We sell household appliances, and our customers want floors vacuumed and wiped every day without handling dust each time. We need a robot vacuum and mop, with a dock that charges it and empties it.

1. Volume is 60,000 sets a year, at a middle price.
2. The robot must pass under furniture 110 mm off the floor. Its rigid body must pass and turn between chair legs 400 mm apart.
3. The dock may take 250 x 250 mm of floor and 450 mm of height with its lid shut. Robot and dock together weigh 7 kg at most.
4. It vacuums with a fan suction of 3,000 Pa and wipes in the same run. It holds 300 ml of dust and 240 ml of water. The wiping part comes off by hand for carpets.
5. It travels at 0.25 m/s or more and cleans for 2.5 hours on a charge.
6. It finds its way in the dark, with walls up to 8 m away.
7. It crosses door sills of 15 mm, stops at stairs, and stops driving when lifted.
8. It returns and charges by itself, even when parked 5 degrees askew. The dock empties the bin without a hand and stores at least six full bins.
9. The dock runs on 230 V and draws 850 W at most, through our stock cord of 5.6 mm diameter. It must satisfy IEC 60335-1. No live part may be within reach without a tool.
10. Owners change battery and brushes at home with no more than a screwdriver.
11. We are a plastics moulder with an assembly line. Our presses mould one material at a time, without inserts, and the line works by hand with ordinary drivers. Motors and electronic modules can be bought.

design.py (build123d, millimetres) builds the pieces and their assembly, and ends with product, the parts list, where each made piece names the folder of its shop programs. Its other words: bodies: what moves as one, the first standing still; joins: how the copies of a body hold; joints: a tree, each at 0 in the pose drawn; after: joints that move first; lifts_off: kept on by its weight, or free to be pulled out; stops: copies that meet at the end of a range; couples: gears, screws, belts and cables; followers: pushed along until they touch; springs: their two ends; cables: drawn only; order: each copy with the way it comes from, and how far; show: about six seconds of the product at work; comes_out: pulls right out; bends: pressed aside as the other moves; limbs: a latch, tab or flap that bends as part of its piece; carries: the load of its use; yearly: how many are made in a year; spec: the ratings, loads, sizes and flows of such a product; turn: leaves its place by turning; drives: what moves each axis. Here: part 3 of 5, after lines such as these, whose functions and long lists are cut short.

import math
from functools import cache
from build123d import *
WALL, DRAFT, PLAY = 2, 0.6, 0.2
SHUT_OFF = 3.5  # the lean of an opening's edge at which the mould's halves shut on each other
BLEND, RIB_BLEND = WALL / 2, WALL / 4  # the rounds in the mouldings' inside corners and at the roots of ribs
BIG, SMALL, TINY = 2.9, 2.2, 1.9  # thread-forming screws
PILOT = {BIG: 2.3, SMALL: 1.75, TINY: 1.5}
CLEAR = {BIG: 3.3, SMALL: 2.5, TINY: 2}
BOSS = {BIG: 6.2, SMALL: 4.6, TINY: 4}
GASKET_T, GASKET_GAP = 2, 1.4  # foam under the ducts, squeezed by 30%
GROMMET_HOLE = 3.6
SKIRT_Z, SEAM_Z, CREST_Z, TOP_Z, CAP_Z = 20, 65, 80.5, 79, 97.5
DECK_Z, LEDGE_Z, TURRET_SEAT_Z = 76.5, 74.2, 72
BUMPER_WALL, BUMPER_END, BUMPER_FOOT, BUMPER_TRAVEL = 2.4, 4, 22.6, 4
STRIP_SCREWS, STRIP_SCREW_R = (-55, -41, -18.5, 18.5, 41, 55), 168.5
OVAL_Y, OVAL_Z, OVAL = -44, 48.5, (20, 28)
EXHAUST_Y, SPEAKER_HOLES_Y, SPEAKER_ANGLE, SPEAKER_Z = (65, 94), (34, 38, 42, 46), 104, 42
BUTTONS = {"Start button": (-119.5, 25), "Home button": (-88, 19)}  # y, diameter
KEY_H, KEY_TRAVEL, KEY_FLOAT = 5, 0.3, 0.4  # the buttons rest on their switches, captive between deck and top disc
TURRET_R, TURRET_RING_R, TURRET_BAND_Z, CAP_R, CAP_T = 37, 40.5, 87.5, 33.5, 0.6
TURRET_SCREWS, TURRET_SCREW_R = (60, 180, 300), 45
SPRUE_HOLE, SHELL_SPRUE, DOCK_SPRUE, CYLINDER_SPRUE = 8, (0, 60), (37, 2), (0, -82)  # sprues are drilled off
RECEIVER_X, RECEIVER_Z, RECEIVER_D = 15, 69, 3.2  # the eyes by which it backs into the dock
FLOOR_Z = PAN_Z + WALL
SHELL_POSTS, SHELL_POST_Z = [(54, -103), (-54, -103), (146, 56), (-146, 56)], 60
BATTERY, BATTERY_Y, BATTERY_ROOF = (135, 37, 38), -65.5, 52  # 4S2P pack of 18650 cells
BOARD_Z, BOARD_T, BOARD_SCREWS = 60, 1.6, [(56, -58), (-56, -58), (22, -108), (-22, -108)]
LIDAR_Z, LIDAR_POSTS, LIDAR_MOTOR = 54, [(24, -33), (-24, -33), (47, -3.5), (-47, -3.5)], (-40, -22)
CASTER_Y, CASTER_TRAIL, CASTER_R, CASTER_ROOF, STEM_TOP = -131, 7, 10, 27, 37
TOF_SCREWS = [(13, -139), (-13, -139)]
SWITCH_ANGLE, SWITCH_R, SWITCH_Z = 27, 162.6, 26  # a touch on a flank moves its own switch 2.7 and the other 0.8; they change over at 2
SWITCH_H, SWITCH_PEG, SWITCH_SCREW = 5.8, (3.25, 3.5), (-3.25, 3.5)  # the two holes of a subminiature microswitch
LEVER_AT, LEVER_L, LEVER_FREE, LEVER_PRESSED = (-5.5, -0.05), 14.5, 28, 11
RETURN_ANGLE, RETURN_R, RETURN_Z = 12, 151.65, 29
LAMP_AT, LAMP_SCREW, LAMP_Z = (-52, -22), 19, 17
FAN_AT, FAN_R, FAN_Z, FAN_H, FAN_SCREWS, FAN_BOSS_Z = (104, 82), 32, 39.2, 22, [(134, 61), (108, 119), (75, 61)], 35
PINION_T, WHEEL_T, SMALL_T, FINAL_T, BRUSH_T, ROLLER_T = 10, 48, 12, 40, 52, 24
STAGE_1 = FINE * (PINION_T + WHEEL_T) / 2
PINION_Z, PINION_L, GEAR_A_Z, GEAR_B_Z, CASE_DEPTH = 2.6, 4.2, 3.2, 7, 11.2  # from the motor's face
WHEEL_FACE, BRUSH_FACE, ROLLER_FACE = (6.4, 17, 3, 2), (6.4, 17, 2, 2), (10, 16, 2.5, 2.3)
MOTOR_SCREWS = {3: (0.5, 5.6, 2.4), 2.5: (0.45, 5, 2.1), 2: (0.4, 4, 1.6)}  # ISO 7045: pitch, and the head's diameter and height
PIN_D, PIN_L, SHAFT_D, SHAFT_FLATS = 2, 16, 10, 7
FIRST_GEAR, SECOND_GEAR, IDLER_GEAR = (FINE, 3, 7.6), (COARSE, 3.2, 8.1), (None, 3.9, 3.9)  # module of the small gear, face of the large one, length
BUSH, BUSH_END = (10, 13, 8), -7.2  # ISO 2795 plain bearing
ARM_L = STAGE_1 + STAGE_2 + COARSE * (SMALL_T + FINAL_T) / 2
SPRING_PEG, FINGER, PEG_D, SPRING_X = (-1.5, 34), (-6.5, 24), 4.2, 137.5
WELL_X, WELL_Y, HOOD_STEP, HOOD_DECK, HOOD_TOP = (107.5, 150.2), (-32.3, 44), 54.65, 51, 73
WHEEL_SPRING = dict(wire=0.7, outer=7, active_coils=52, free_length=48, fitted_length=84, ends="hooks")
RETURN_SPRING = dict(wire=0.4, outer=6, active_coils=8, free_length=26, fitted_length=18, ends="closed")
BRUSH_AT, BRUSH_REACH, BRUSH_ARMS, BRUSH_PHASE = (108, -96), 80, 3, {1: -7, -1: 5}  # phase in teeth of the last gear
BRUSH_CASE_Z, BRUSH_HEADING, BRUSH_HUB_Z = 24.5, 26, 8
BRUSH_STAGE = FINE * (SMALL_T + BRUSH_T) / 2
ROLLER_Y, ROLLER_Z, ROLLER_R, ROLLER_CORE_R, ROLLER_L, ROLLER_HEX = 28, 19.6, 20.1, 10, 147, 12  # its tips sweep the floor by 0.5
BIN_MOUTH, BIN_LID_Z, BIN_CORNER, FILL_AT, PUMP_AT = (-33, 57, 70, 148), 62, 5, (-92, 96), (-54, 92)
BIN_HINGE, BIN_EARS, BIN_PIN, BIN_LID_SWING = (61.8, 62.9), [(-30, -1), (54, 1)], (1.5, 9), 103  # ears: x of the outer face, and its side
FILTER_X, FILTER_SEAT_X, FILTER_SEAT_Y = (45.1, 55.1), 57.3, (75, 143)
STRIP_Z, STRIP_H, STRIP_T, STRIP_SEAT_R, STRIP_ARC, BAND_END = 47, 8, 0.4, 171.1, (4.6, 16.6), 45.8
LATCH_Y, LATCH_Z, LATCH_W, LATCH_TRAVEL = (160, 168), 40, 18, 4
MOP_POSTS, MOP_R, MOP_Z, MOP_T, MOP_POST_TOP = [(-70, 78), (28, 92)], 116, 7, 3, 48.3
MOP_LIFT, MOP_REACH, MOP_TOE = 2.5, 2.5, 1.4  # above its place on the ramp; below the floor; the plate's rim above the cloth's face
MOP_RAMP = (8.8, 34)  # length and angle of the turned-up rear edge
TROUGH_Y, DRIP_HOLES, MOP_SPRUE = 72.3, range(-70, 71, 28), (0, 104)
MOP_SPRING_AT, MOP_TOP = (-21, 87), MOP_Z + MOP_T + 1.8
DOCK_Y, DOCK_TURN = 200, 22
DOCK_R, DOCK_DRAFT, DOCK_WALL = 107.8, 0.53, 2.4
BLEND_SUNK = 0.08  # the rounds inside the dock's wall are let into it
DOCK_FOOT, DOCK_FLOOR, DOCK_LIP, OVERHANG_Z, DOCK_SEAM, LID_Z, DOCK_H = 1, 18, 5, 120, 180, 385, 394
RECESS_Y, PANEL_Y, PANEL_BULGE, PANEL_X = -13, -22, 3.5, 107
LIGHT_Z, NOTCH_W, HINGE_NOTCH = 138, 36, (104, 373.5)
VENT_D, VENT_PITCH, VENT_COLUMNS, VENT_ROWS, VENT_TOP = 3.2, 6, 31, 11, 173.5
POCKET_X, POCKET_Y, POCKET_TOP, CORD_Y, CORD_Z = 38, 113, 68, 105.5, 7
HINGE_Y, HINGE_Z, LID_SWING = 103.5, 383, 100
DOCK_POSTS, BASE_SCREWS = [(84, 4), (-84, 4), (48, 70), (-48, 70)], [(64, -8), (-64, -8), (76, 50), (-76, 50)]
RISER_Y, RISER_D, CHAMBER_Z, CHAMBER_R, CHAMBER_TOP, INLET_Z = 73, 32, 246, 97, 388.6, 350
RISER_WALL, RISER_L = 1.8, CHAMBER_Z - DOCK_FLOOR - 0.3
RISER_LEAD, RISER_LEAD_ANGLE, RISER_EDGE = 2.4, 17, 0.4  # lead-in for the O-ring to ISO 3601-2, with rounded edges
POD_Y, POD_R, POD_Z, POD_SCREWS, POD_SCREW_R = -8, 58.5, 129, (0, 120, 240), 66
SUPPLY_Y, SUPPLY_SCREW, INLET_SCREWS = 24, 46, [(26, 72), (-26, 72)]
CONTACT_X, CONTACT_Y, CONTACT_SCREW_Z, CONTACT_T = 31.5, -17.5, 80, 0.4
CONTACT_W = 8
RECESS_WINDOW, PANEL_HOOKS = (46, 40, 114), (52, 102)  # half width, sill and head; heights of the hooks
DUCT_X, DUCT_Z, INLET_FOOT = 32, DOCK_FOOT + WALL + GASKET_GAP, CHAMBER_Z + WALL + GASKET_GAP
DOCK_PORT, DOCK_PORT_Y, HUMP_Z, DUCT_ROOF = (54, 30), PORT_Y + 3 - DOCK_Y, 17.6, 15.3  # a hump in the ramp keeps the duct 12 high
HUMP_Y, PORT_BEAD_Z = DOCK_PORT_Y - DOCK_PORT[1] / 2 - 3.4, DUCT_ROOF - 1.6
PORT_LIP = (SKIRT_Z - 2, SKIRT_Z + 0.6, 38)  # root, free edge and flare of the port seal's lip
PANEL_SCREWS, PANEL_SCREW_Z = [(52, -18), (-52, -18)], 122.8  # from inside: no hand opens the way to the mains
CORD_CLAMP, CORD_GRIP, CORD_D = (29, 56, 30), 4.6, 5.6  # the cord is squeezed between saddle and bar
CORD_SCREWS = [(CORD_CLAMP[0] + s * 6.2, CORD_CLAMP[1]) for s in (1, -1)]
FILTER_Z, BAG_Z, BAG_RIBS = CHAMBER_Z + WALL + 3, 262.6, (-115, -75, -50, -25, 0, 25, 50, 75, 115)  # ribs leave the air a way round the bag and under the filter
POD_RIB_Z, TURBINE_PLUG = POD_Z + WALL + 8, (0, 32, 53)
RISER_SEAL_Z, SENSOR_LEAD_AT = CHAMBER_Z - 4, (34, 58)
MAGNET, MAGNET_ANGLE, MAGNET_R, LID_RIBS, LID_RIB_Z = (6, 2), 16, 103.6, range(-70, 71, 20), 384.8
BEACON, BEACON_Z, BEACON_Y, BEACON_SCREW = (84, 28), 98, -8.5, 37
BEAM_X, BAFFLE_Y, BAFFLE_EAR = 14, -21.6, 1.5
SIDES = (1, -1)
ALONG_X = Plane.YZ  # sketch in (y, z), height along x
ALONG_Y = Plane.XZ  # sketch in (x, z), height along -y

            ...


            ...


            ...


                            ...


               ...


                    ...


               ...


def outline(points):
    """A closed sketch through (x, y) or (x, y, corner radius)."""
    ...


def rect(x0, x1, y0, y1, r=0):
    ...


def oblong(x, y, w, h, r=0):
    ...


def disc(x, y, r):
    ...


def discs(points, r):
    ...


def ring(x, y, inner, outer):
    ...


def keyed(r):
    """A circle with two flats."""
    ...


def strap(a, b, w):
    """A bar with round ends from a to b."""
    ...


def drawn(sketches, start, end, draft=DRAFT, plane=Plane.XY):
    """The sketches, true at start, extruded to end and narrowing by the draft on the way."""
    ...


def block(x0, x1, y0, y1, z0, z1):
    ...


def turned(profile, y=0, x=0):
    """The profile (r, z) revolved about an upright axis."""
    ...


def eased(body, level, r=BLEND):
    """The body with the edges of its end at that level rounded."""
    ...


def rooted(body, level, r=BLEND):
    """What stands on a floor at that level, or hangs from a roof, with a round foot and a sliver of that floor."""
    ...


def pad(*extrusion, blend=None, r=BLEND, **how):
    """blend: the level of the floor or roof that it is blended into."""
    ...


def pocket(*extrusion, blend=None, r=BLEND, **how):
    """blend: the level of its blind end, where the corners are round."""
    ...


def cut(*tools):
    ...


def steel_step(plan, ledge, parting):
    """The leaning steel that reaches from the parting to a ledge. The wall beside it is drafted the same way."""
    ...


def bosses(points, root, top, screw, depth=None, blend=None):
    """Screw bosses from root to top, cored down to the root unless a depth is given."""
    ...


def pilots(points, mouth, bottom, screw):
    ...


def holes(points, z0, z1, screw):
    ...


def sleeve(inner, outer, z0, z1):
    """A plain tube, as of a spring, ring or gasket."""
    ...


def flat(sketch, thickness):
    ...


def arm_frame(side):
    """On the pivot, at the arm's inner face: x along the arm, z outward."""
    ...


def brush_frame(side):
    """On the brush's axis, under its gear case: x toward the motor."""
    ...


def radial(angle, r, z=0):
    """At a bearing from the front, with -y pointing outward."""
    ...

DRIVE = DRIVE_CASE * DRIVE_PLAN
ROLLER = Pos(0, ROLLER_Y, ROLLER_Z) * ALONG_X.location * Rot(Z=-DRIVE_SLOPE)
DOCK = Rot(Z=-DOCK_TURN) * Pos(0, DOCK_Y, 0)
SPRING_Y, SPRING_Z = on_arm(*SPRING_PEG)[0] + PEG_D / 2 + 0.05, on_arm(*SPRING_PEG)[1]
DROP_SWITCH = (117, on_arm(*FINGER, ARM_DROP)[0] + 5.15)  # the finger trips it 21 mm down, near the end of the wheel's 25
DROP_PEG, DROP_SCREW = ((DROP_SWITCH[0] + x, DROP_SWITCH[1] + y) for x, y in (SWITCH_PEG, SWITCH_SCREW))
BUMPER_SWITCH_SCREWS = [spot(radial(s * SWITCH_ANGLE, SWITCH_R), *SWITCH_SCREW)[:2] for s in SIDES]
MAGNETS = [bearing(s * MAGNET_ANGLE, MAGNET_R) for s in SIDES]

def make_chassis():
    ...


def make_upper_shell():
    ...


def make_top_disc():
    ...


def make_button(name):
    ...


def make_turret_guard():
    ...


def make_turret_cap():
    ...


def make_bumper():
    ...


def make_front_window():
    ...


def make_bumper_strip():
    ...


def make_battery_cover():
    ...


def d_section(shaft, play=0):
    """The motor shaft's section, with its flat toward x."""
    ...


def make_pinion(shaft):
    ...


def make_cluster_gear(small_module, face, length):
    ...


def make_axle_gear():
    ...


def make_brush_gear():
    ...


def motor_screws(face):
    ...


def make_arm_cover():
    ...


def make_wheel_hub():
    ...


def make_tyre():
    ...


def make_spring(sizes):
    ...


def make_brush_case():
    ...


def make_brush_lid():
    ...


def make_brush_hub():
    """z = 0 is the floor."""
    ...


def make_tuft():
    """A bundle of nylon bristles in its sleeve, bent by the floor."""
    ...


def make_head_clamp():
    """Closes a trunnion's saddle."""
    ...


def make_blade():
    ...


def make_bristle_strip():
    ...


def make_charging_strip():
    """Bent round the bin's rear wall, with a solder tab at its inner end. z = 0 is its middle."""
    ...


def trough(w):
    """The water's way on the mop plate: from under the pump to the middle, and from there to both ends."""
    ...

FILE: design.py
def make_mop_plate():
    low, toe, (length, angle) = MOP_Z + MOP_T, MOP_Z + MOP_TOE, MOP_RAMP
    tip, rise = MOP_R + 0.8 + length, length * tan(angle)
    nose = outline([(69, low), (67.9, low), (67.8, toe), (67.2, toe), (61.6, toe + 5.4), (62.7, toe + 6.8), (66.6, MOP_TOP), (69, MOP_TOP)])
    with BuildPart() as plate:
        # both edges cover the cloth's and turn up: the rear one climbs the dock's ramp, the front one rugs and sills
        add(turned([(0, low), (MOP_R + 0.1, low), (MOP_R + 0.2, toe), (MOP_R + 0.8, toe), (tip, toe + rise), (tip - 0.8, toe + rise + 1.7), (MOP_R + 3, MOP_TOP), (0, MOP_TOP)]) & drawn(rect(-82.1, 82.1, 68.4, 200), MOP_Z, 30))
        add(drawn(nose, -90, 90, 0, ALONG_X) & drawn(rect(-81.6, 81.6, 50, 80), MOP_Z, 30))
        pad(discs(MOP_POSTS, 2.85), low + 1, MOP_POST_TOP, 0.52)
        pad(discs(MOP_POSTS, 3.9), low + 1, SKIRT_Z - MOP_LIFT)
        pad([trough(4.4) - trough(2), ring(*MOP_SPRING_AT, 1.2, 2.62)], low + 1, MOP_TOP + 2.2, 0)  # the spring grips its peg
        pocket([disc(*MOP_SPRUE, SPRUE_HOLE / 2), *(disc(x, TROUGH_Y, 0.6) for x in DRIP_HOLES)], low - 1, MOP_TOP + 0.01, 0)
        pocket(discs(MOP_POSTS, 1.5), low - 1, MOP_POST_TOP - 11.5)
        pilots(MOP_POSTS, MOP_POST_TOP, MOP_POST_TOP - 10.3, BIG)
    return plate.part


def make_mop_stud():
    """Its soft rim stops the mop, and folds through the guide when the mop is pushed on, or pulled off for dry work, with some 10 N. z = 0 is the post's top."""
    with BuildPart() as stud:
        add(turned([(0, -7), (1.05, -7), (1.12, 0), (3.3, 0), (3.3, 0.8), (1.6, 3), (0, 3)]))
    return stud.part


def make_mop_cloth():
    return flat(disc(0, 0, MOP_R) & rect(-82, 82, 68, 200), MOP_T)


# ---------------------------------------------------------------- Dock; its axis is z, its front -y

def dock_cone(inset, z0, z1):
    return turned([(0, z0), (dock_r(z0) - inset, z0), (dock_r(z1) - inset, z1), (0, z1)])


def under_ramp(drop):
    """All that lies more than drop under the ramp and the dock's floor."""
    return drawn(outline([(-130, -5), (130, -5), (130, DOCK_FLOOR - drop), (RECESS_Y, DOCK_FLOOR - drop), (-130, ramp_z(-130) - drop)]), -130, 130, 0, ALONG_X)


def recess_tool():
    return drawn(outline([(-140, ramp_z(-140)), (RECESS_Y, DOCK_FLOOR, 4), (RECESS_Y, OVERHANG_Z - 0.6, 4), (-140, OVERHANG_Z + 0.7)]), -140, 140, 0, ALONG_X)


def recess_window():
    return drawn(rect(-RECESS_WINDOW[0], *RECESS_WINDOW, 3), -RECESS_Y + 1, -RECESS_Y - 3.6, DRAFT, ALONG_Y)


def dock_blend(z, size=1.5, sunk=BLEND_SUNK):
    """The round between the shell's wall and a floor at the height z, let into both; its own z = 0 is that floor."""
    r = dock_r(z) - DOCK_WALL + sunk
    return turned([(r - 3, -1), (r + 1, -1), (r + 1, size), (r, size), (r, -sunk, size), (r - 3, -sunk)])


@cache
def dock_room():
    """The hollow of the lower shell, above its floor."""
    shelf = OVERHANG_Z + DOCK_WALL
    front = drawn(outline([(-140, 0), (0, 0), (0, DOCK_FLOOR), (RECESS_Y + recess_wall(DOCK_FLOOR), DOCK_FLOOR, BLEND), (RECESS_Y + recess_wall(shelf - 0.6), shelf - 0.6, 5), (-140, shelf + 0.7)]), -140, 140, 0, ALONG_X)
    slope = math.degrees(math.atan(1.3 / (140 + RECESS_Y)))
    on_shelf = Pos(0, RECESS_Y, shelf - 0.58) * Rot(X=-slope) * Pos(0, -RECESS_Y, 0) * dock_blend(shelf) & block(-120, 120, -120, RECESS_Y - 4, 0, DOCK_SEAM)
    y = RECESS_Y + recess_wall(DOCK_FLOOR) - BLEND_SUNK
    x = math.sqrt((dock_r(DOCK_FLOOR) - DOCK_WALL + BLEND_SUNK) ** 2 - y * y)
    plan = outline([(-x, y, 1.5), (x, y, 1.5), (x - 10 * y / x, y + 10), (10 * y / x - x, y + 10)])
    corners = block(-120, 120, y - 2, y + 3, DOCK_FLOOR, shelf - 7) - drawn(plan, DOCK_FLOOR, shelf, -DOCK_DRAFT)
    return dock_cone(DOCK_WALL, DOCK_FLOOR, DOCK_SEAM + 1) - front - corners - Pos(0, 0, DOCK_FLOOR) * dock_blend(DOCK_FLOOR) - on_shelf


def oval(a, b, plane):
    """Four arcs with the half axes a and b; a circle where these are nearly equal."""
    if b > 0.93 * a:
        return Wire.make_circle(a, plane)
    end = 0.7 * b
    lens = Wire([Edge.make_three_point_arc((s * (a - end), 0), (0, s * (b - end)), (-s * (a - end), 0)) for s in SIDES])
    return plane * lens.offset_2d(end)


def vent_pins(section=oval):
    """Staggered holes, formed along y and narrowed toward the sides so that they look round."""
    pins = []
    for column in range(VENT_COLUMNS):
        x = (column - VENT_COLUMNS // 2) * VENT_PITCH
        y = math.sqrt(dock_r(140) ** 2 - x * x)
        for row in range(VENT_ROWS):
            z = VENT_TOP - VENT_PITCH * (row + column % 2 / 2)
            hole = Face(section(VENT_D / 2, VENT_D / 2 * y / dock_r(140), Plane((x, y - 8, z), x_dir=(0, 0, 1), z_dir=(0, 1, 0))))
            pins.append(Solid.extrude(hole, (0, 12, 0)))
    return pins


def pocket_mouth():
    """All that lies behind the leaning mouth of the cord's pocket."""
    return drawn(outline([(96.2, 0), (120, 0), (120, POCKET_TOP + 2), (99.8, POCKET_TOP + 2), (96.2, DOCK_FLOOR - WALL)]), -50, 50, 0, ALONG_X)


def cord_pocket(inset):
    """The bulge at the back in which the cord turns."""
    x, y = POCKET_X - inset, POCKET_Y - inset
    plan = outline([(-x - 0.6, 94 if inset else 97), (x + 0.6, 94 if inset else 97), (x, y, 3 - inset / 2), (-x, y, 3 - inset / 2)])
    front = drawn(rect(-x - 1.6, x + 1.6, -20, POCKET_TOP + 1 - inset, 9 - inset), -96, -POCKET_Y - 1, 3, ALONG_Y)
    if inset:
        return drawn(plan, DOCK_FOOT - 1, POCKET_TOP) & front & pocket_mouth()
    return drawn(plan, POCKET_TOP + 2, DOCK_FOOT) & front


def floor_duct(w):
    """The plan of the duct from the port to the riser, inset by w."""
    return rect(-DUCT_X + w, DUCT_X - w, DOCK_PORT_Y - DOCK_PORT[1] / 2 - 5 + w, RISER_Y + 19 - w, 9 - w)


def duct_hump():
    return drawn(rect(-DUCT_X - 1, DUCT_X + 1, 5, HUMP_Z, 2), -RECESS_Y - 1, -HUMP_Y, DRAFT, ALONG_Y) - under_ramp(0.5)

def make_dock_shell(vented=True):
    cord_x, cord_y, cord_z = CORD_CLAMP
    supply = [(s * SUPPLY_SCREW, SUPPLY_Y) for s in SIDES]
    with BuildPart() as shell:
        add([dock_cone(0, DOCK_FOOT, DOCK_SEAM), cord_pocket(0)])
        cut(turned([(dock_r(DOCK_SEAM) - 0.5, DOCK_SEAM + 0.01), (115, DOCK_SEAM + 0.01), (115, DOCK_SEAM - 6)]))  # the seam's chamfer
        cut(dock_room(), recess_tool(), eased(drawn(disc(0, 0, DOCK_R - 2.1), 0, DOCK_FLOOR - WALL), DOCK_FLOOR - WALL) & under_ramp(WALL))
        add((drawn([rect(s * 34, s * (POCKET_X + 0.4), 94, 100.6) for s in SIDES], DOCK_FLOOR - 1, POCKET_TOP) & pocket_mouth()).solids())  # the mouth's cheeks
        cut(cord_pocket(DOCK_WALL), recess_window())
        # the duct's walls, posts for the bag chamber, the riser's socket, and bosses
        add(rooted(drawn(floor_duct(0) - floor_duct(1.6), DUCT_Z, DOCK_FLOOR, -DRAFT), DOCK_FLOOR - WALL) & under_ramp(1))
        add(duct_hump())
        pocket(rect(1.8 - DUCT_X, DUCT_X - 1.8, HUMP_Y + 2.2, RECESS_Y - 1, 6), 4, DUCT_ROOF, blend=DUCT_ROOF)
        pad(discs(DOCK_POSTS, 7.4), DOCK_SEAM - 12, DOCK_FLOOR - 1, -DRAFT, blend=DOCK_FLOOR)
        bosses(DOCK_POSTS, DOCK_SEAM - 12.5, DOCK_SEAM, BIG, 11, blend=DOCK_SEAM - 12)
        pocket(discs(DOCK_POSTS, 5.3), DOCK_SEAM - 14.2, DOCK_FLOOR - 3, -DRAFT, blend=DOCK_SEAM - 14.2)
        pad(disc(0, RISER_Y, RISER_D / 2 + 2.4), DOCK_FLOOR - 1, DOCK_FLOOR + 14, blend=DOCK_FLOOR)
        pocket(disc(0, RISER_Y, RISER_D / 2 + 0.03), DOCK_FLOOR, DOCK_FLOOR + 15, -DRAFT)
        pocket([disc(0, RISER_Y, RISER_D / 2 - 2), disc(*DOCK_SPRUE, SPRUE_HOLE / 2)], DOCK_FLOOR - 3, DOCK_FLOOR + 1, 0)
        bosses(supply, DOCK_FLOOR, DOCK_FLOOR + 9, BIG, blend=DOCK_FLOOR)
        bosses(BASE_SCREWS, DOCK_FLOOR - WALL, 6, BIG, blend=DOCK_FLOOR - WALL)
        pad(oblong(cord_x, cord_y, 9, 2), cord_z - CORD_GRIP / 2, DOCK_FLOOR - 1, -DRAFT)
        bosses(CORD_SCREWS, DOCK_FLOOR, cord_z + CORD_GRIP / 2, BIG)
        pad(discs(PANEL_SCREWS, 3.4), PANEL_SCREW_Z, OVERHANG_Z + 0.5, 0)
        holes(PANEL_SCREWS, OVERHANG_Z - 1.5, PANEL_SCREW_Z + 1, BIG)
        pocket(port_plan(0), DUCT_ROOF - 1, DOCK_FLOOR, 0)
        pocket(outline([(CORD_Y - 3.6, 0), (CORD_Y + 3.6, 0), (CORD_Y + 3.45, CORD_Z + 3.5, 3.4), (CORD_Y - 3.45, CORD_Z + 3.5, 3.4)]), -POCKET_X - 3, -POCKET_X + 4, 0, ALONG_X)
        pocket(disc(0, LIGHT_Z, 1.5), 104, 115, 0, ALONG_Y)
        if vented:
            cut(*vent_pins())
    return shell.part


def make_dock_base():
    top = DOCK_FOOT + WALL
    beside, (front, rear) = DUCT_X + 2, BASE_SCREWS[::2]
    with BuildPart() as base:
        pad([disc(0, 0, DOCK_R - 2.4) & rect(-120, 120, -98, 120), rect(-POCKET_X + 3.6, POCKET_X - 3.6, 90, POCKET_Y - DOCK_WALL - 0.9, 1)], DOCK_FOOT, top, 0)
        # ribs along the duct, and from them to the screws and under the ramp; they reach up to the shell
        ends = [(68, -68), (88, -40), (front[0] - 4, front[1]), (96, 24), (rear[0] - 4, rear[1])]
        ribs = [rib for s in SIDES for rib in (rect(s * beside, s * (beside + 1.4), -72, 86), *(rect(s * (beside + 0.7), s * x, y - 0.7, y + 0.7) for x, y in ends))]
        add([s for rib in ribs for s in (drawn(rib, top - 0.5, DOCK_FLOOR) & under_ramp(WALL)).solids()])
        pad(discs(BASE_SCREWS, 5), top, 6, 0)
        pocket(discs(BASE_SCREWS, 3.2), DOCK_FOOT - 1, 4, 0)
        holes(BASE_SCREWS, 3, 7, BIG)
    return base.part


def make_cord_clamp():
    with BuildPart() as bar:
        pad(strap(*CORD_SCREWS, 7), 0, 3, 0)
        holes(CORD_SCREWS, -1, 4, BIG)
    return bar.part


def make_base_gasket():
    return flat(floor_duct(-1.6) - floor_duct(3.2), GASKET_T)


def port_plan(w):
    """The port's outline, grown by w."""
    return oblong(0, DOCK_PORT_Y, DOCK_PORT[0] + 2 * w, DOCK_PORT[1] + 2 * w, 3 + w)


def make_port_seal():
    """Buttoned into the port by a bead. The bin bends its thin flared lip down by 0.6 with some 2 N, and the suction then presses it on."""
    root, edge, flare = PORT_LIP
    with BuildPart() as seal:
        pad(port_plan(3), HUMP_Z - 0.6, root, 0)
        pad(port_plan(0.2), DUCT_ROOF, root, 0)
        pad(port_plan(0.9), DUCT_ROOF, PORT_BEAD_Z, 35)
        pad(port_plan(3), root, edge, -flare)
        pocket(port_plan(-1.7), PORT_BEAD_Z - 0.1, root, -4)
        pocket(port_plan(2.1), root, edge + 1, -flare)
    return seal.part


def panel_body(inset, back):
    x, y = PANEL_X - inset, PANEL_Y + inset
    plan = outline([(-x - 0.3, back + 1), (-x + 0.2, y, 7 - inset), (-62, y), (0, y - PANEL_BULGE - 0.9, 250), (62, y), (x - 0.2, y, 7 - inset), (x + 0.3, back + 1)])
    return drawn(plan, 0, 130, 0) & drawn(rect(-x - 1, x + 1, DOCK_FLOOR + 0.3 + inset, OVERHANG_Z - 0.9 - inset, 4 - inset), -back, 30, 1, ALONG_Y)


def make_dock_panel():
    screws = [(s * BEACON_SCREW, BEACON_Z) for s in SIDES]
    contacts = [(s * CONTACT_X, CONTACT_SCREW_Z) for s in SIDES]
    with BuildPart() as panel:
        add(panel_body(0, RECESS_Y - 0.1) - recess_corners())
        pad(rect(PANEL_X - 1, PANEL_X + 0.25, 63, 77), 0.1 - RECESS_Y, 1.9 - RECESS_Y, 0, ALONG_Y)  # a flat for the gate
        cut(panel_body(WALL, RECESS_Y + 0.5))
        for points, y, depth in ((screws, BEACON_Y - BAFFLE_EAR, 11.5), (contacts, CONTACT_Y, 5.3)):
            add(drawn(discs(points, BOSS[SMALL] / 2), -y, 30, -DRAFT, ALONG_Y) & panel_body(1, max(y, RECESS_Y)))
            pocket(discs(points, PILOT[SMALL] / 2), -y, depth - y, 0.55, ALONG_Y)
        add([drawn(oblong(x, OVERHANG_Z - 5.3, BOSS[BIG], 7, 1), -y - 3, 30, -DRAFT, ALONG_Y) & panel_body(1, RECESS_Y) for x, y in PANEL_SCREWS])
        pocket(discs(PANEL_SCREWS, PILOT[BIG] / 2), OVERHANG_Z - 7.8, OVERHANG_Z, 0)
        pocket([oblong(s * CONTACT_X, STRIP_Z + STRIP_H / 2, 9.5, 20, 1) for s in SIDES], 20, 30, -DRAFT, ALONG_Y)
        # four hooks catch in the recess's window; their backs slope, so that the panel comes off once its screws are out
        for z in PANEL_HOOKS:
            x, y = RECESS_WINDOW[0], RECESS_Y + recess_wall(z - 4) + 0.05
            hook = [(x - 1.4, PANEL_Y), (x + 0.75, PANEL_Y), (x + 0.62, RECESS_Y - 0.1), (x - 0.2, RECESS_Y - 0.1), (x - 0.2, y - 0.1), (x + 0.55, y + 0.5), (x + 0.55, y + 0.9), (x - 0.4, y + 3), (x - 1.25, y + 3)]
            add([drawn(outline([(s * u, v) for u, v in hook]), z - 5, z + 5, 0) & drawn(rect(-60, 60, z - 4, z + 4), -PANEL_Y, 0, DRAFT, ALONG_Y) for s in SIDES])
    return panel.part


def recess_corners():
    """The shell's rounded corners at the back of the recess."""
    return block(-120, 120, -20, 0, 0, 130) - recess_tool().moved(Location((0, -0.05, 0)))


def contact_path():
    """(y, z) of the leaf's front: its clamped end, the knee, the nose and the tip."""
    nose_z = STRIP_Z + STRIP_H / 2
    nose_y = math.sqrt((STRIP_SEAT_R + 0.06 + STRIP_T) ** 2 - (CONTACT_X - CONTACT_W / 2) ** 2) - DOCK_Y - (1 + CONTACT_T) * (cos(10) / sin(40) - 1)
    reach = CONTACT_Y - nose_y
    return [(CONTACT_Y, CONTACT_SCREW_Z + 5), (CONTACT_Y, nose_z + reach * tan(30)), (nose_y, nose_z), (nose_y + 6 * cos(50), nose_z - 6 * sin(50))]


def make_dock_contact():
    path = [Vector(*p) for p in contact_path()]
    ways = [(b - a).normalized() for a, b in zip(path, path[1:])]
    normals = [Vector(-w.Y, w.X) for w in ways]
    mitres = [normals[0], *((a + b) / (1 + a.dot(b)) for a, b in zip(normals, normals[1:])), normals[-1]]
    back = [p + n * CONTACT_T for p, n in zip(path, mitres)]
    radii, back_radii = (0, 1, 1 + CONTACT_T, 0), (0, 1 + CONTACT_T, 1, 0)
    with BuildPart() as contact:
        pad(outline([(p.X, p.Y, r) for p, r in zip(path, radii)] + [(p.X, p.Y, r) for p, r in zip(back, back_radii)][::-1]), -CONTACT_W / 2, CONTACT_W / 2, 0, ALONG_X)
        pocket(disc(0, CONTACT_SCREW_Z, CLEAR[SMALL] / 2), 10, 20, 0, ALONG_Y)
    return contact.part


def make_baffle():
    """Opaque, with a cell for each emitter: the outer beams fan out from straight ahead to 30 degrees on their own sides, and the middle one is 8 degrees wide."""
    z, outer = BEACON_Z, BEAM_X + 9.5
    with BuildPart() as baffle:
        pad(rect(-outer, outer, z - 11, z + 4, 1.5), -BEACON_Y, -BAFFLE_Y, DRAFT, ALONG_Y)
        pad([rect(s * (outer - 1), s * (BEACON_SCREW + 3.5), z - 3.5, z + 3.5) - disc(s * BEACON_SCREW, z, CLEAR[SMALL] / 2) for s in SIDES], -BEACON_Y, BAFFLE_EAR - BEACON_Y, 0, ALONG_Y)
        cells = [rect(x0, x1, z - 9.6, z + 2.6, BLEND) for x0, x1 in ((-5.4, 5.4), (6.8, outer - 1.4), (1.4 - outer, -6.8))]
        cut(ALONG_Y.location * eased(drawn(cells, -BEACON_Y - 1, -BAFFLE_Y - 1.3), -BAFFLE_Y - 1.3, RIB_BLEND))
        pocket([rect(-0.8, 0.8, z - 9, z + 2), *(rect(s * BEAM_X, s * (BEAM_X + 7), z - 9, z + 2) for s in SIDES)], -BAFFLE_Y - 2, 1 - BAFFLE_Y, 0, ALONG_Y)
    return baffle.part


def make_dock_board():
    return flat(oblong(0, 0, *BEACON, 2) - [disc(s * BEACON_SCREW, 0, 1.25) for s in SIDES], BOARD_T)


def hinge_notch():
    width, sill = HINGE_NOTCH
    top = width / 2 + (LID_Z + 1 - sill) * tan(SHUT_OFF)
    return drawn(outline([(-top, LID_Z + 1), (-width / 2, sill, 3), (width / 2, sill, 3), (top, LID_Z + 1)]), -85, -120, 0, ALONG_Y)


def finger_notch(top):
    return drawn(rect(-NOTCH_W / 2, NOTCH_W / 2, LID_Z - 2, top, 1), 105, 120, 0, ALONG_Y)


def make_dock_cylinder():
    floor = DOCK_SEAM + DOCK_WALL
    with BuildPart() as part:
        add(dock_cone(0, DOCK_SEAM, LID_Z - PLAY))
        cut(dock_cone(DOCK_WALL, floor, LID_Z) - Pos(0, 0, floor) * dock_blend(floor))
        pad(ring(0, 0, dock_r(DOCK_SEAM) - DOCK_WALL - 2.4, dock_r(DOCK_SEAM) - DOCK_WALL - 0.65), DOCK_SEAM, DOCK_SEAM - 3, 0)
        pocket([disc(0, POD_Y, POD_R + 4), rect(-24, 24, 30, RISER_Y + 20, 12), disc(*CYLINDER_SPRUE, SPRUE_HOLE / 2)], DOCK_SEAM - 1, floor + 1, 0)
        holes(DOCK_POSTS, DOCK_SEAM - 1, floor + 1, BIG)
        cut(hinge_notch(), finger_notch(LID_Z + 2))
    return part.part


def make_dock_lid():
    r = dock_r(LID_Z)
    with BuildPart() as lid:
        add(turned([(0, DOCK_H - 1), (98, DOCK_H - 1), (99, DOCK_H - 1.7), (104.5, DOCK_H, 4), (r - 0.15, DOCK_H, 1.5), (r, LID_Z), (r - 2.2, LID_Z), (r - 2.4, DOCK_H - 2.3, 0.8), (104.5, DOCK_H - 2.3), (101, DOCK_H - 3.2), (0, DOCK_H - 3.2)]))
        # a grid of ribs bears the suction, 350 N at 12 kPa, and keeps the bag's collar down
        half = lambda u: math.sqrt((CHAMBER_R - 6) ** 2 - u * u)
        pad([rib for u in LID_RIBS for rib in (oblong(u, 0, 1.2, 2 * half(u)), oblong(0, u, 2 * half(u), 1.2))], LID_RIB_Z, DOCK_H - 3, -DRAFT)
        pad(discs(MAGNETS, MAGNET[0] / 2 + 1), CHAMBER_TOP + 0.05, DOCK_H - 2, -DRAFT)
        pocket(discs(MAGNETS, MAGNET[0] / 2 + 0.05), CHAMBER_TOP, CHAMBER_TOP + 0.05 + MAGNET[1], 0)
        ear = outline([(HINGE_Y - 3.2, HINGE_Z - 3.2, 3.1), (HINGE_Y + 3.2, HINGE_Z - 3.2, 3.1), (HINGE_Y + 3.4, DOCK_H - 2), (HINGE_Y - 3.4, DOCK_H - 2)])
        add([drawn(ear, -20, 20, 0, ALONG_X) & drawn(rect(s * 10.6, s * 14, 90, 115), DOCK_H - 2, HINGE_Z - 5) for s in SIDES])
        pocket(disc(HINGE_Y, HINGE_Z, 1.6), -16, 16, 0, ALONG_X)
        cut(finger_notch(LID_Z + 2.3))
    return lid.part


def make_dock_lid_gasket():
    return sleeve(2 * CHAMBER_R - 7, 2 * CHAMBER_R + 5, 0, 3.5)


def make_bag_chamber():
    floor, foot = CHAMBER_Z + WALL, DOCK_SEAM + DOCK_WALL
    pod = [bearing(a, POD_SCREW_R, POD_Y) for a in POD_SCREWS]
    with BuildPart() as chamber:
        tub = drawn(disc(0, 0, CHAMBER_R + 1.3), CHAMBER_TOP, CHAMBER_Z, DOCK_DRAFT)
        add([tub, (rooted(tub, CHAMBER_TOP - WALL) & block(-120, 120, -120, 120, CHAMBER_TOP - 2 * WALL, CHAMBER_TOP)) - block(-56, 56, 60, 120, 0, DOCK_H)])
        pad(disc(0, 0, dock_r(LID_Z) - DOCK_WALL - 1) - rect(-56, 56, 60, 120), CHAMBER_TOP - WALL, CHAMBER_TOP, 0)
        lug = outline([(96, HINGE_Z - 3.3), (HINGE_Y + 3.1, HINGE_Z - 3.2, 3), (HINGE_Y + 3.2, CHAMBER_TOP), (96, CHAMBER_TOP)])
        add([drawn(lug, -20, 20, 0, ALONG_X) & drawn(rect(s * 14.2, s * 18, 90, 115), CHAMBER_TOP, HINGE_Z - 4) for s in SIDES])
        pad([strap(p, (0.9 * p[0], 0.9 * p[1]), MAGNET[0] + 2.2) for p in MAGNETS], CHAMBER_TOP - 1, CHAMBER_TOP - MAGNET[1] - 1.5, 0)
        pocket(discs(MAGNETS, MAGNET[0] / 2 + 0.05), CHAMBER_TOP, CHAMBER_TOP - MAGNET[1], 0)
        pocket(disc(0, 0, CHAMBER_R - 0.7), CHAMBER_TOP, floor, DOCK_DRAFT, blend=floor)
        pocket(disc(HINGE_Y, HINGE_Z, 1.49), -20, 20, 0, ALONG_X)
        # legs, the riser's socket, the turbine's seat and its grille
        pad(discs(DOCK_POSTS, 6.6), CHAMBER_Z + 1, foot, blend=CHAMBER_Z)
        pocket(discs(DOCK_POSTS, 4.8), floor + 0.5, foot + WALL)
        holes(DOCK_POSTS, foot - 1, foot + 3, BIG)
        pad(disc(0, RISER_Y, RISER_D / 2 + 3.5), CHAMBER_Z + 1, CHAMBER_Z - 10, blend=CHAMBER_Z)
        pocket(disc(0, RISER_Y, RISER_D / 2 + 0.2), CHAMBER_Z, CHAMBER_Z - 11, -DRAFT)
        pocket(disc(0, RISER_Y, RISER_D / 2 + 1.55), RISER_SEAL_Z + 1, CHAMBER_Z - 11, -DRAFT)  # squeezes a 2 mm O-ring by 22%
        pad(ring(0, POD_Y, 50.1, 51.5), CHAMBER_Z, CHAMBER_Z - 3, 0)
        pad(ring(0, POD_Y, 51.6, 53.1), floor, FILTER_Z + 5, blend=floor)
        pad([Pos(0, POD_Y) * radial(30 * k, 37) * oblong(0, 0, 1.2, 30) for k in range(12)], floor, FILTER_Z, 0)
        pad([radial(a, 80) * oblong(0, 0, 1.1, 28) for a in BAG_RIBS], BAG_Z - 0.1, floor - 0.5, -0.52, blend=floor, r=RIB_BLEND)
        pad([radial(a, CHAMBER_R - 2.3) * oblong(0, 0, 1, 2.6) for a in BAG_RIBS], 320, floor - 0.5, -0.52)
        grille = [(0, POD_Y), *(bearing(60 * k, 8.6, POD_Y) for k in range(6)), *(bearing(30 * k + 15, 16.8, POD_Y) for k in range(12))]
        pocket([disc(0, RISER_Y, RISER_D / 2 - 2), disc(*SENSOR_LEAD_AT, GROMMET_HOLE / 2), *discs(grille, 3.4)], CHAMBER_Z - 0.5, floor + 1, 0)
        bosses(pod, CHAMBER_Z, CHAMBER_Z - 9, BIG, blend=CHAMBER_Z)
        pad(discs(INLET_SCREWS, BOSS[BIG] / 2), CHAMBER_Z + 1, CHAMBER_Z - 7.5)
        pad(discs(INLET_SCREWS, BOSS[BIG] / 2), floor, INLET_FOOT, 0)
        pilots(INLET_SCREWS, INLET_FOOT, INLET_FOOT - 9.3, BIG)
    return chamber.part


def make_bag_inlet():
    floor, top = INLET_FOOT, INLET_Z + 22
    with BuildPart() as inlet:
        pad(rect(-21, 21, 52, 90, 3), floor, top, 0.52)
        pad([rect(s * 19, s * 31, 67, 77, 2) for s in SIDES], floor, floor + WALL, 0)
        # wings with rails for the bag's card collar
        for s in SIDES:
            pad(outline([(s * x, y) for x, y in [(18, 52.55), (18, 54.9), (38, 54.9), (38, 44.6), (31, 44.6), (31, 46.9), (35.3, 46.9), (35.3, 52.55)]]), INLET_Z - 36, top, 0.52)
            pad(rect(s * 31.2, s * 37, 45, 54), INLET_Z - 36, INLET_Z - 34, 0)
        pocket(rect(-19, 19, 54, 88, 1.5), floor - 1, top - WALL, 0.52)
        pocket(disc(0, INLET_Z, 14), -51, -56, 1, ALONG_Y)
        holes(INLET_SCREWS, floor - 1, floor + 3, BIG)
    return inlet.part


def make_inlet_gasket():
    return flat(rect(-22.5, 22.5, 50.5, 91.5, 4.5) - rect(-18, 18, 55, 87, 1), GASKET_T)


def make_collar_gasket():
    return sleeve(28, 38, 0, 5)


def make_riser():
    """Both ends have the lead-in, so that it goes in either way up."""
    r, nose = RISER_D / 2, RISER_D / 2 - RISER_LEAD * tan(RISER_LEAD_ANGLE)
    with BuildPart() as riser:
        add(turned([(r - RISER_WALL, 0), (nose, 0, RISER_EDGE), (r, RISER_LEAD, RISER_EDGE), (r, RISER_L - RISER_LEAD, RISER_EDGE), (nose, RISER_L, RISER_EDGE), (r - RISER_WALL, RISER_L)]))
    return riser.part


def pod_ears():
    return [radial(a, POD_SCREW_R - 3) * oblong(0, 0, 12, 15) for a in POD_SCREWS]


def make_motor_pod():
    ears, floor = [bearing(a, POD_SCREW_R) for a in POD_SCREWS], POD_Z + WALL
    with BuildPart() as pod:
        pad(disc(0, 0, POD_R), CHAMBER_Z, POD_Z)
        # three ears, each between two gussets
        pad(pod_ears(), CHAMBER_Z - 11.5, CHAMBER_Z - 9, 0)
        add((drawn(disc(0, 0, POD_R + 0.05), CHAMBER_Z, CHAMBER_Z - 9, -DRAFT) & steel_step(pod_ears(), CHAMBER_Z - 9, CHAMBER_Z)).solids())
        pad([radial(a, POD_SCREW_R - 3.2) * oblong(s * 5, 0, 1.7, 14.6) for a in POD_SCREWS for s in SIDES], CHAMBER_Z - 9.5, CHAMBER_Z - 1)
        pocket(disc(0, 0, POD_R - WALL), CHAMBER_Z, floor)
        # ribs carry the motor's seat out to the wall; the seat's flats take the starting torque
        pad([radial(36 * k + 18, 36.6) * oblong(0, 0, 1.8, 39) - keyed(23) for k in range(10)], floor - 0.5, POD_RIB_Z)
        pad(keyed(24.2) - keyed(22.1), floor - 0.5, POD_RIB_Z + 0.3)
        pocket(discs([bearing(36 * k, 40) for k in range(10)], 8), POD_Z - 1, POD_Z + 3, 0)
        holes(ears, CHAMBER_Z - 12, CHAMBER_Z - 8, BIG)
    return pod.part


def make_upper_mount():
    return sleeve(44, 100, 0, 6)


def make_lower_mount():
    return flat(keyed(22) - keyed(12), 10)


def make_motor_filter():
    return flat(disc(0, 0, 52), 5)


def make_filter_grille():
    """It caps the filter's seat; the bag stands on its bars, and the air runs in between them. z = 0 is the filter's top."""
    with BuildPart() as grille:
        add(turned([(48, 0), (53.3, 0), (53.4, -2.5), (54.7, -2.5), (54.6, 1.6), (48, 1.6)]))
        pad([oblong(0, y, 2 * math.sqrt(51 ** 2 - y * y), 1.6) for y in (-20, 20)], 0, 1.6, 0)
        pad([oblong(x, 0, 1.5, 2 * math.sqrt(51 ** 2 - x * x)) for x in range(-42, 43, 12)], 0, BAG_Z - 0.1 - FILTER_Z - 5)
    return grille.part


def make_exhaust_filter():
    return flat(ring(0, 0, 33.1, 55.8) - disc(0, 40, 3), 8)


# ---------------------------------------------------------------- Bought parts, by their outsides

def make_motor(face, d, length, encoder=False):
    """A can motor with its face on z = 0."""
    boss, _, thread, shaft = face
    with BuildPart() as motor:
        add(turned([(shaft / 2 + 0.03, 1.5), (boss / 2, 1.5), (boss / 2, 0), (d / 2, 0, 0.8), (d / 2, -length), (shaft / 2 + 0.03, -length)]))
        pocket(discs(motor_screws(face), thread / 2), 0, -5, 0)
        if encoder:  # board with Hall sensors and plug
            pad(ring(0, 0, 2, d / 2 - 0.3), -length, -length - 1.6, 0)
            pad(rect(7.5, 11, -4.5, 4.5), -length - 1.6, -length - 6, 0)
        else:
            pad([oblong(s * (d / 2 - 3), 0, 0.5, 2.5) for s in SIDES], -length, -length - 2.5, 0)
    return motor.part


def make_rotor(face, length, encoder=False):
    with BuildPart() as rotor:
        pad(disc(0, 0, face[3] / 2), PINION_Z, -length - (4 if encoder else 0), 0)
        pad(d_section(face[3], 0.015), PINION_Z, PINION_Z + PINION_L, 0)
        if encoder:  # magnet disc
            pad(disc(0, 0, 6.5), -length - 2.2, -length - 5, 0)
    return rotor.part


def make_lidar():
    with BuildPart() as lidar:
        pad(disc(0, 0, 31), 0, 15, 0)
        pad(strap((LIDAR_MOTOR[0] / 2, LIDAR_MOTOR[1] / 2), LIDAR_MOTOR, 26), 0, 8.5, 0)
        pad(disc(*LIDAR_MOTOR, 12.2), 0, -12, 0)
        pad([strap(p, (p[0] / 2, p[1] / 2), 7) for p in LIDAR_POSTS], 0, WALL, 0)
        pocket(discs(LIDAR_POSTS, CLEAR[SMALL] / 2), -1, 9, 0)
        pocket(disc(0, 0, 10.05), 15, 6, 0)
    return lidar.part


def make_lidar_head():
    with BuildPart() as head:
        add(turned([(0, 6.2), (10, 6.2), (10, 15.3), (30.8, 15.3), (30.8, 39.5, 1.5), (0, 39.5)]))
        pocket([disc(s * 9, 29.5, 3.5) for s in SIDES], -27.5, -33, 0, ALONG_Y)  # laser and lens
    return head.part


def make_fan():
    """z = 0 is its underside; the spout points at the exhaust slots."""
    x, y = FAN_AT
    spout = lambda w: outline([(x, EXHAUST_Y[0] + 3 + w), (152 + w, EXHAUST_Y[0] + 3 + w), (139.5 + w, EXHAUST_Y[1] - w), (x, EXHAUST_Y[1] - w)])
    with BuildPart() as fan:
        pad([disc(x, y, FAN_R), spout(0)], 0, FAN_H - 2, 0)
        pad([strap(p, FAN_AT, 7.6) for p in FAN_SCREWS], 0, WALL, 0)
        pad(disc(x, y, 20), FAN_H - 2, FAN_H + 2, 0)  # motor and driver board
        pocket([disc(x, y, FAN_R - 1.5), spout(1.5)], 2.4, FAN_H - 3.5, 0)
        pocket([disc(x, y, 14), *discs(FAN_SCREWS, CLEAR[BIG] / 2)], -1, 2.5, 0)
        pocket(disc(x, y, 2.03), 10, FAN_H + 1, 0)
    return fan.part


def make_impeller():
    with BuildPart() as impeller:
        pad(disc(0, 0, 25), 15, 16.5, 0)
        pad(disc(0, 0, 2), 12, FAN_H + 0.8, 0)
        pad([Rot(Z=40 * k) * strap((12, 0), (21, 11), 1) for k in range(9)], 3, 15, 0)
    return impeller.part


def make_turbine():
    """z = 0 is the shoulder that stands on the lower mount."""
    with BuildPart() as turbine:
        pad(keyed(12), -7, 0, 0)
        add(turned([(0, 0), (33, 0, 3), (33, 66), (53.5, 66), (53.5, 101, 4), (22, 101), (22, 104), (19, 104), (19, 99.5), (51.5, 99.5), (51.5, 68), (4.05, 68), (4.05, 50), (0, 50)]))
        pocket(discs([bearing(45 * k, 43) for k in range(8)], 7), 65, 69, 0)
    return turbine.part


def make_turbine_rotor():
    with BuildPart() as rotor:
        pad(disc(0, 0, 4), 50.2, 94, 0)
        pad(disc(0, 0, 45), 84, 85.5, 0)
        pad([Rot(Z=40 * k) * strap((18, 0), (37, 22), 1) for k in range(9)], 85.5, 98, 0)
    return rotor.part


def make_battery():
    length, width, height = BATTERY
    with BuildPart() as battery:
        pad(oblong(0, height / 2, width, height, 9), -length / 2, length / 2, 0, ALONG_X)
        fillet(battery.faces().filter_by(Axis.X).edges(), BLEND)  # the shrink sleeve
    return battery.part


def make_battery_socket():
    """z = 0 is its seat, x = 0 the pack's end. It stands above the pack's middle, so a pack put in the wrong way meets nothing."""
    with BuildPart() as socket:
        pad(rect(0.8, 6, -4.9, 4.9), 0, 10, 0)
        pad([oblong(y, 5, 1.4, 6) for y in (-3.3, -1.1, 1.1, 3.3)], 0.02, 0.8, 0, ALONG_X)
    return socket.part


def make_microswitch():
    with BuildPart() as switch:
        pad(rect(-6.4, 6.4, 0, 6) - discs([SWITCH_PEG, SWITCH_SCREW], CLEAR[TINY] / 2), 0, SWITCH_H, 0)
    return switch.part


def make_switch_lever():
    with BuildPart() as lever:
        pad(rect(0, LEVER_L, -0.3, 0), 1, 4.8, 0)
    return lever.part


def make_tact_switch():
    with BuildPart() as switch:
        pad(oblong(0, 0, 6, 6), 0, 3.5, 0)
        pocket(disc(0, 0, 1.78), 3.5, 2 - KEY_TRAVEL, 0)
    return switch.part


def make_switch_plunger():
    with BuildPart() as plunger:
        pad(disc(0, 0, 1.75), 2, KEY_H, 0)
    return plunger.part


def make_cliff_sensor():
    with BuildPart() as sensor:
        pad(oblong(0, 0, 11.8, 6.8, 0.5), 0, 12, 0)
        pocket([disc(s * 2.6, 0, 1.6) for s in SIDES], 0, 1, 0)
    return sensor.part


def make_tof_sensor():
    with BuildPart() as sensor:
        pad(rect(-17, 17, -150, -135.5, 2) - discs(TOF_SCREWS, CLEAR[SMALL] / 2) - disc(0, CASTER_Y, 7), 0, WALL, 0)
        pad(rect(-16, 16, -158, -145, 2), 0, 18, 0)
        pocket([disc(x, 10.5, 3) for x in (-9, 0, 9)], 157, 159, 0, ALONG_Y)
    return sensor.part


def make_receiver():
    """Its lens stands in a hole of the rear rim. z = 0 is its shoulder."""
    with BuildPart() as receiver:
        pad(oblong(0, 0, 7, 4.6, 0.5), -3.6, 0, 0)
        pad(disc(0, 0, RECEIVER_D / 2 - 0.04), 0, 2.7, 0)
    return receiver.part


def make_wall_sensor():
    with BuildPart() as sensor:
        pad(oblong(0, 0, 18, 24, 1), 0, 4.6, 0)
        pocket([oblong(0, s * 5.5, 11, 8, 1) for s in SIDES], 4, 5, 0)
    return sensor.part


def make_uv_lamp():
    with BuildPart() as lamp:
        pad(oblong(0, 0, 2 * LAMP_SCREW + 7, 12, 2) - [disc(s * LAMP_SCREW, 0, CLEAR[SMALL] / 2) for s in SIDES], 0, 1.6, 0)
        pad(oblong(0, 0, 26, 12, 2), 0, FLOOR_Z - LAMP_Z + 0.1, 0)
    return lamp.part


def make_speaker():
    with BuildPart() as speaker:
        add(turned([(0, 0), (10, 0), (10, 4), (8.8, 4), (3, 2.8), (0, 3.4)]))
    return speaker.part


def make_connector(pins):
    """Either half of the bin's connector; z = 0 is its seat, y = 0 its mating face."""
    with BuildPart() as part:
        pad(rect(-8, 8, 1.5 if pins else 0, 8.5 if pins else 6), 0, 3.5, 0)
        if pins:
            pad([disc(x, 1.75, 0.75) for x in (-4.5, -1.5, 1.5, 4.5)], 0, -1.5, 0, ALONG_Y)
    return part.part


def make_pump():
    with BuildPart() as pump:
        add(turned([(0.8, -1.9), (1.45, -1.9), (1.45, 0), (5.9, 0), (5.9, 30, 1), (0, 30), (0, 4), (0.8, 4)]))
        pad(disc(0, 5, 1.5), 0, 9, 0, ALONG_X)  # inlet
    return pump.part


def make_hepa_filter():
    (x0, x1), y0, y1 = FILTER_X, BIN_MOUTH[2] + 0.2, BIN_MOUTH[3] - 0.2
    height = BIN_LID_Z - SKIRT_Z - WALL
    with BuildPart() as part:
        pad(rect(x0, x1, y0, y1, 2.2), 0, height, 0)
        pocket([outline([(x, y - 1.6), (x + s * 9, y), (x, y + 1.6)]) for x, s, first in ((x0 - 0.1, 1, 76), (x1 + 0.1, -1, 78.2)) for y in [first + 4.4 * k for k in range(15)]], 3.5, height - 3.5, 0)
    return part.part


def make_bag():
    """A fleece bag of 2.2 litres on a card collar."""
    low = BAG_Z
    plan = lambda w: outline([(-80 + w, -80 + w, 50 - w), (80 - w, -80 + w, 50 - w), (80 - w, 43 - w, 40 - w), (-80 + w, 43 - w, 40 - w)])
    with BuildPart() as bag:
        pad(plan(0), low, 384, 0)
        pad(disc(0, INLET_Z, 19), -42, -48, 0, ALONG_Y)
        pad(rect(-35, 35, INLET_Z - 34, INLET_Z + 34, 3), -47.1, -49.1, 0, ALONG_Y)
        pocket(plan(0.8), low + 0.8, 383.2, 0)
        pocket(disc(0, INLET_Z, 14), -40, -50, 0, ALONG_Y)
    return bag.part


def make_bag_sensor():
    return flat(oblong(0, 0, 9, 14, 1), 3)


def plug_section():
    return oblong(0, 0, 8.6, 7) + oblong(0, 4, 3, 2)


def make_turbine_plug():
    """z = 0 is its socket's mouth."""
    with BuildPart() as plug:
        pad(plug_section(), -7, 6, 0)
    return plug.part


def make_supply():
    with BuildPart() as supply:
        pad(oblong(0, 0, 80, 46, 3), -9, 26, 0)
        pocket(Pos(TURBINE_PLUG[0], TURBINE_PLUG[1] - SUPPLY_Y) * plug_section(), 19, 26, 0)
        pad(oblong(0, 0, 2 * SUPPLY_SCREW + 9, 10, 2) - [disc(s * SUPPLY_SCREW, 0, CLEAR[BIG] / 2) for s in SIDES], 0, WALL, 0)
    return supply.part


def make_status_light():
    with BuildPart() as light:
        add(turned([(0, 2.5), (1.45, 2.5, 0.3), (1.45, 0), (1.9, 0), (1.9, -1), (0, -1)]))
        pad(oblong(0, 0, 3, 0.5), -1, -5, 0)
    return light.part


def make_cord_bush():
    with BuildPart() as bush:
        add(turned([(2.8, 0), (3.6, 0), (4, 2), (3.35, 2), (3.35, 4.6), (3.95, 4.6), (3.95, 7.4), (2.8, 7.4)]))
    return bush.part


def make_grommet():
    """z = 0 is the wall's face."""
    r = GROMMET_HOLE / 2
    with BuildPart() as grommet:
        add(turned([(1.1, 0.2), (1.5, 0.6), (3, 0.6), (3, 0), (r + 0.2, 0), (r + 0.2, -WALL), (r + 0.6, -WALL), (r - 0.2, -WALL - 1.4), (1.1, -WALL - 1.4)]))
    return grommet.part


def make_o_ring():
    with BuildPart() as o_ring:
        Torus(RISER_D / 2 + 1, 1)
    return o_ring.part


def make_magnet():
    return flat(disc(0, 0, MAGNET[0] / 2), MAGNET[1])


def make_screw(d, length):
    """Pan head, thread-forming."""
    r, h = 0.95 * d, 0.83 * d
    with BuildPart() as screw:
        add(turned([(0, -length), (0.1 * d, -length), (d / 2, 0.8 * d - length), (d / 2, 0), (r, 0), (r, 0.55 * h), (0.63 * d, h), (0, h)]))
        pocket([oblong(0, 0, d, d / 5), oblong(0, 0, d / 5, d)], h, h / 2, 0)
    return screw.part


def make_motor_screw(face):
    d = face[2]
    _, head, h = MOTOR_SCREWS[d]
    with BuildPart() as screw:
        add(turned([(0, -5), (d / 2, -5), (d / 2, 0), (head / 2, 0), (head / 2, h, 0.4 * d), (0, h)]))
        pocket([oblong(0, 0, d, d / 5), oblong(0, 0, d / 5, d)], h, h / 2, 0)
    return screw.part


def make_pin(d, length):
    """Ground, with a straight knurl at its lower end that cuts into the plastic."""
    with BuildPart() as pin:
        add(turned([(0, 0), (0.4 * d, 0), (d / 2, 0.1 * d), (d / 2, length - 0.1 * d), (0.4 * d, length), (0, length)]))
        pad([Rot(Z=60 * k) * outline([(0.45 * d, -0.25), (d / 2 + 0.09, 0), (0.45 * d, 0.25)]) for k in range(6)], 0.15 * d, 1.3 * d, 0)
    return pin.part


def make_e_clip():
    return flat(ring(0, 0, 1.6, 3.5) - outline([(0, 0), (5, -3.2), (5, 3.2)]), 0.6)


def make_foot():
    return flat(disc(0, 0, 6), -DOCK_FOOT)


# ---------------------------------------------------------------- Assembly

FLIP = Rot(180, 0, 0)
ARMS = [arm_frame(s) for s in SIDES]
AXLES = [a * Pos(ARM_L, 0, 0) for a in ARMS]
BRUSH_CASES = [brush_frame(s) for s in SIDES]
BRUSH_MOTORS = [b * Pos(BRUSH_STAGE + STAGE_1, 0, CASE_DEPTH + WALL) * Rot(0, 180, 0) for b in BRUSH_CASES]

BRUSH_SHAFTS = [brush_frame(s) * Rot(Z=BRUSH_PHASE[s] * 360 / BRUSH_T) for s in SIDES]
BRUSH_HUBS = [b * Pos(0, 0, -BRUSH_CASE_Z) for b in BRUSH_SHAFTS]
MOTORS = [*ARMS, *BRUSH_MOTORS, DRIVE]
ROLLER_ENDS = [ROLLER * turn * Pos(0, 0, ROLLER_L / 2) for turn in (Pos(), FLIP)]
IDLE_END = Pos(-81.2, ROLLER_Y, ROLLER_Z) * ALONG_X.location
CASTER = Pos(0, CASTER_Y, 0)
CASTER_AXLE = CASTER * Pos(0, CASTER_TRAIL, CASTER_R) * ALONG_X.location
POD = DOCK * Pos(0, POD_Y, 0)
TURBINE = POD * Pos(0, 0, POD_Z + WALL + 9.8)  # squeezes the rubber under it by 0.2 and the foam over it by 30%
REARWARD = Rot(-90, 0, 0)
BUMPER_SPRINGS = [radial(s * RETURN_ANGLE, RETURN_R, RETURN_Z) * ALONG_Y.location for s in SIDES]
WHEEL_SPRINGS = [Pos(s * SPRING_X, SPRING_Y, SPRING_Z) * REARWARD for s in SIDES]
LATCH_SPRING = Pos(0, sum(LATCH_Y) / 2, SKIRT_Z + WALL)
MOP_SPRING_SEAT = Pos(*MOP_SPRING_AT, MOP_TOP)
SWITCH_SCREWS = [*((x, y, SWITCH_Z) for x, y in BUMPER_SWITCH_SCREWS), *((s * DROP_SCREW[0], DROP_SCREW[1], HOOD_DECK) for s in SIDES)]
DROP_SWITCHES = [Pos(*DROP_SWITCH, HOOD_DECK), Pos(-DROP_SWITCH[0], DROP_SWITCH[1], HOOD_DECK + SWITCH_H) * Rot(0, 180, 0)]
BUMPER_SWITCHES = [radial(s * SWITCH_ANGLE, SWITCH_R, SWITCH_Z) for s in SIDES]
SWITCHES = {"left bumper switch": (BUMPER_SWITCHES[0], "Bumper-1"), "right bumper switch": (BUMPER_SWITCHES[1], "Bumper-1"),
            "left drop switch": (DROP_SWITCHES[0], "Left wheel arm-1"), "right drop switch": (DROP_SWITCHES[1], "Right wheel arm-1")}
CHARGING_STRIPS = [Pos(0, 0, STRIP_Z + STRIP_H / 2) * turn * Rot(Z=-STRIP_ARC[0]) for turn in (Pos(), Rot(0, 180, 0))]
WALL_SENSOR = Pos(-WELL_X[1] - 2.1, OVAL_Y + 1.5, OVAL_Z) * Rot(Z=180) * ALONG_X.location
SPEAKER = radial(SPEAKER_ANGLE, 162, SPEAKER_Z) * ALONG_Y.location


def down(points, z, frame=Pos()):
    return [frame * Pos(x, y, z) for x, y in points]


def up(points, z, frame=Pos()):
    return [place * FLIP for place in down(points, z, frame)]


if __name__ == "__main__":
    big, long, small, short, tiny = make_screw(BIG, 9.5), make_screw(BIG, 13), make_screw(SMALL, 6.5), make_screw(SMALL, 5), make_screw(TINY, 10)
    gear_pin, bush, pinion = make_pin(PIN_D, PIN_L), sleeve(BUSH[0], BUSH[1], WALL - BUSH[2], WALL), make_pinion(WHEEL_FACE[3])
    wheel_motor_screw, brush_motor_screw, motor_screw = make_motor_screw(WHEEL_FACE), make_motor_screw(BRUSH_FACE), make_motor_screw(ROLLER_FACE)
    first_gear, second_gear = make_cluster_gear(*FIRST_GEAR), make_cluster_gear(*SECOND_GEAR)
    arm_cover, axle_gear, wheel_hub, tyre = make_arm_cover(), make_axle_gear(), make_wheel_hub(), make_tyre()
    wheel_motor, wheel_rotor, brush_motor, brush_rotor = make_motor(WHEEL_FACE, 24.4, 31, True), make_rotor(WHEEL_FACE, 31, True), make_motor(BRUSH_FACE, 24.4, 19), make_rotor(BRUSH_FACE, 19)
    brush_case, brush_lid, brush_gear, brush_hub, tuft = make_brush_case(), make_brush_lid(), make_brush_gear(), make_brush_hub(), make_tuft()
    blade, bristles, wheel_spring, return_spring = make_blade(), make_bristle_strip(), make_spring(WHEEL_SPRING), make_spring(RETURN_SPRING)
    microswitch, tact_switch, cliff_sensor, charging_strip = make_microswitch(), make_tact_switch(), make_cliff_sensor(), make_charging_strip()
    lever, plunger, contact, foot, stud = make_switch_lever(), make_switch_plunger(), make_dock_contact(), make_foot(), make_mop_stud()
    grommet, magnet, receiver, head_clamp, lid_pin, board_screw = make_grommet(), make_magnet(), make_receiver(), make_head_clamp(), make_pin(*BIN_PIN), make_screw(SMALL, 9.5)
    assembly = Compound(children=[
        Pos() * make_chassis(),  # Chassis-1
        Pos() * make_upper_shell(),  # Upper shell-1
        *[p * big for p in up(SHELL_POSTS, SHELL_POST_Z - WALL)],  # Shell screw
        Pos() * make_top_disc(),  # Top disc-1
        Pos(0, BUTTONS["Start button"][0], 0) * make_button("Start button"),  # Start button-1
        Pos(0, BUTTONS["Home button"][0], 0) * make_button("Home button"),  # Home button-1
        Pos() * make_turret_guard(),  # Turret guard-1
        *[p * small for p in down([bearing(a, TURRET_SCREW_R) for a in TURRET_SCREWS], TURRET_SEAT_Z + WALL)],  # Turret screw
        Pos(0, 0, CAP_Z - CAP_T - 0.05) * make_turret_cap(),  # Turret cap-1
        Pos() * make_bumper(),  # Bumper-1
        Pos() * make_front_window(),  # Front window-1
        Pos() * make_bumper_strip(),  # Bumper strip-1
        *[p * small for p in up([bearing(a, STRIP_SCREW_R) for a in STRIP_SCREWS], BUMPER_FOOT - WALL)],  # Strip screw
        *[p * return_spring for p in (*BUMPER_SPRINGS, LATCH_SPRING)],  # Return spring
        *[p * microswitch for p, _ in SWITCHES.values()],  # Microswitch
        *[p * Pos(*LEVER_AT) * Rot(Z=-LEVER_FREE) * lever for p, _ in SWITCHES.values()],  # Switch lever
        *[Pos(x, y, z + SWITCH_H) * tiny for x, y, z in SWITCH_SCREWS],  # Switch screw
        Pos(0, BATTERY_Y, BATTERY_ROOF - BATTERY[2] - 0.05) * make_battery(),  # Battery-1
        Pos(BATTERY[0] / 2, BATTERY_Y, BATTERY_ROOF - 14) * make_battery_socket(),  # Battery socket-1
        Pos() * make_battery_cover(),  # Battery cover-1
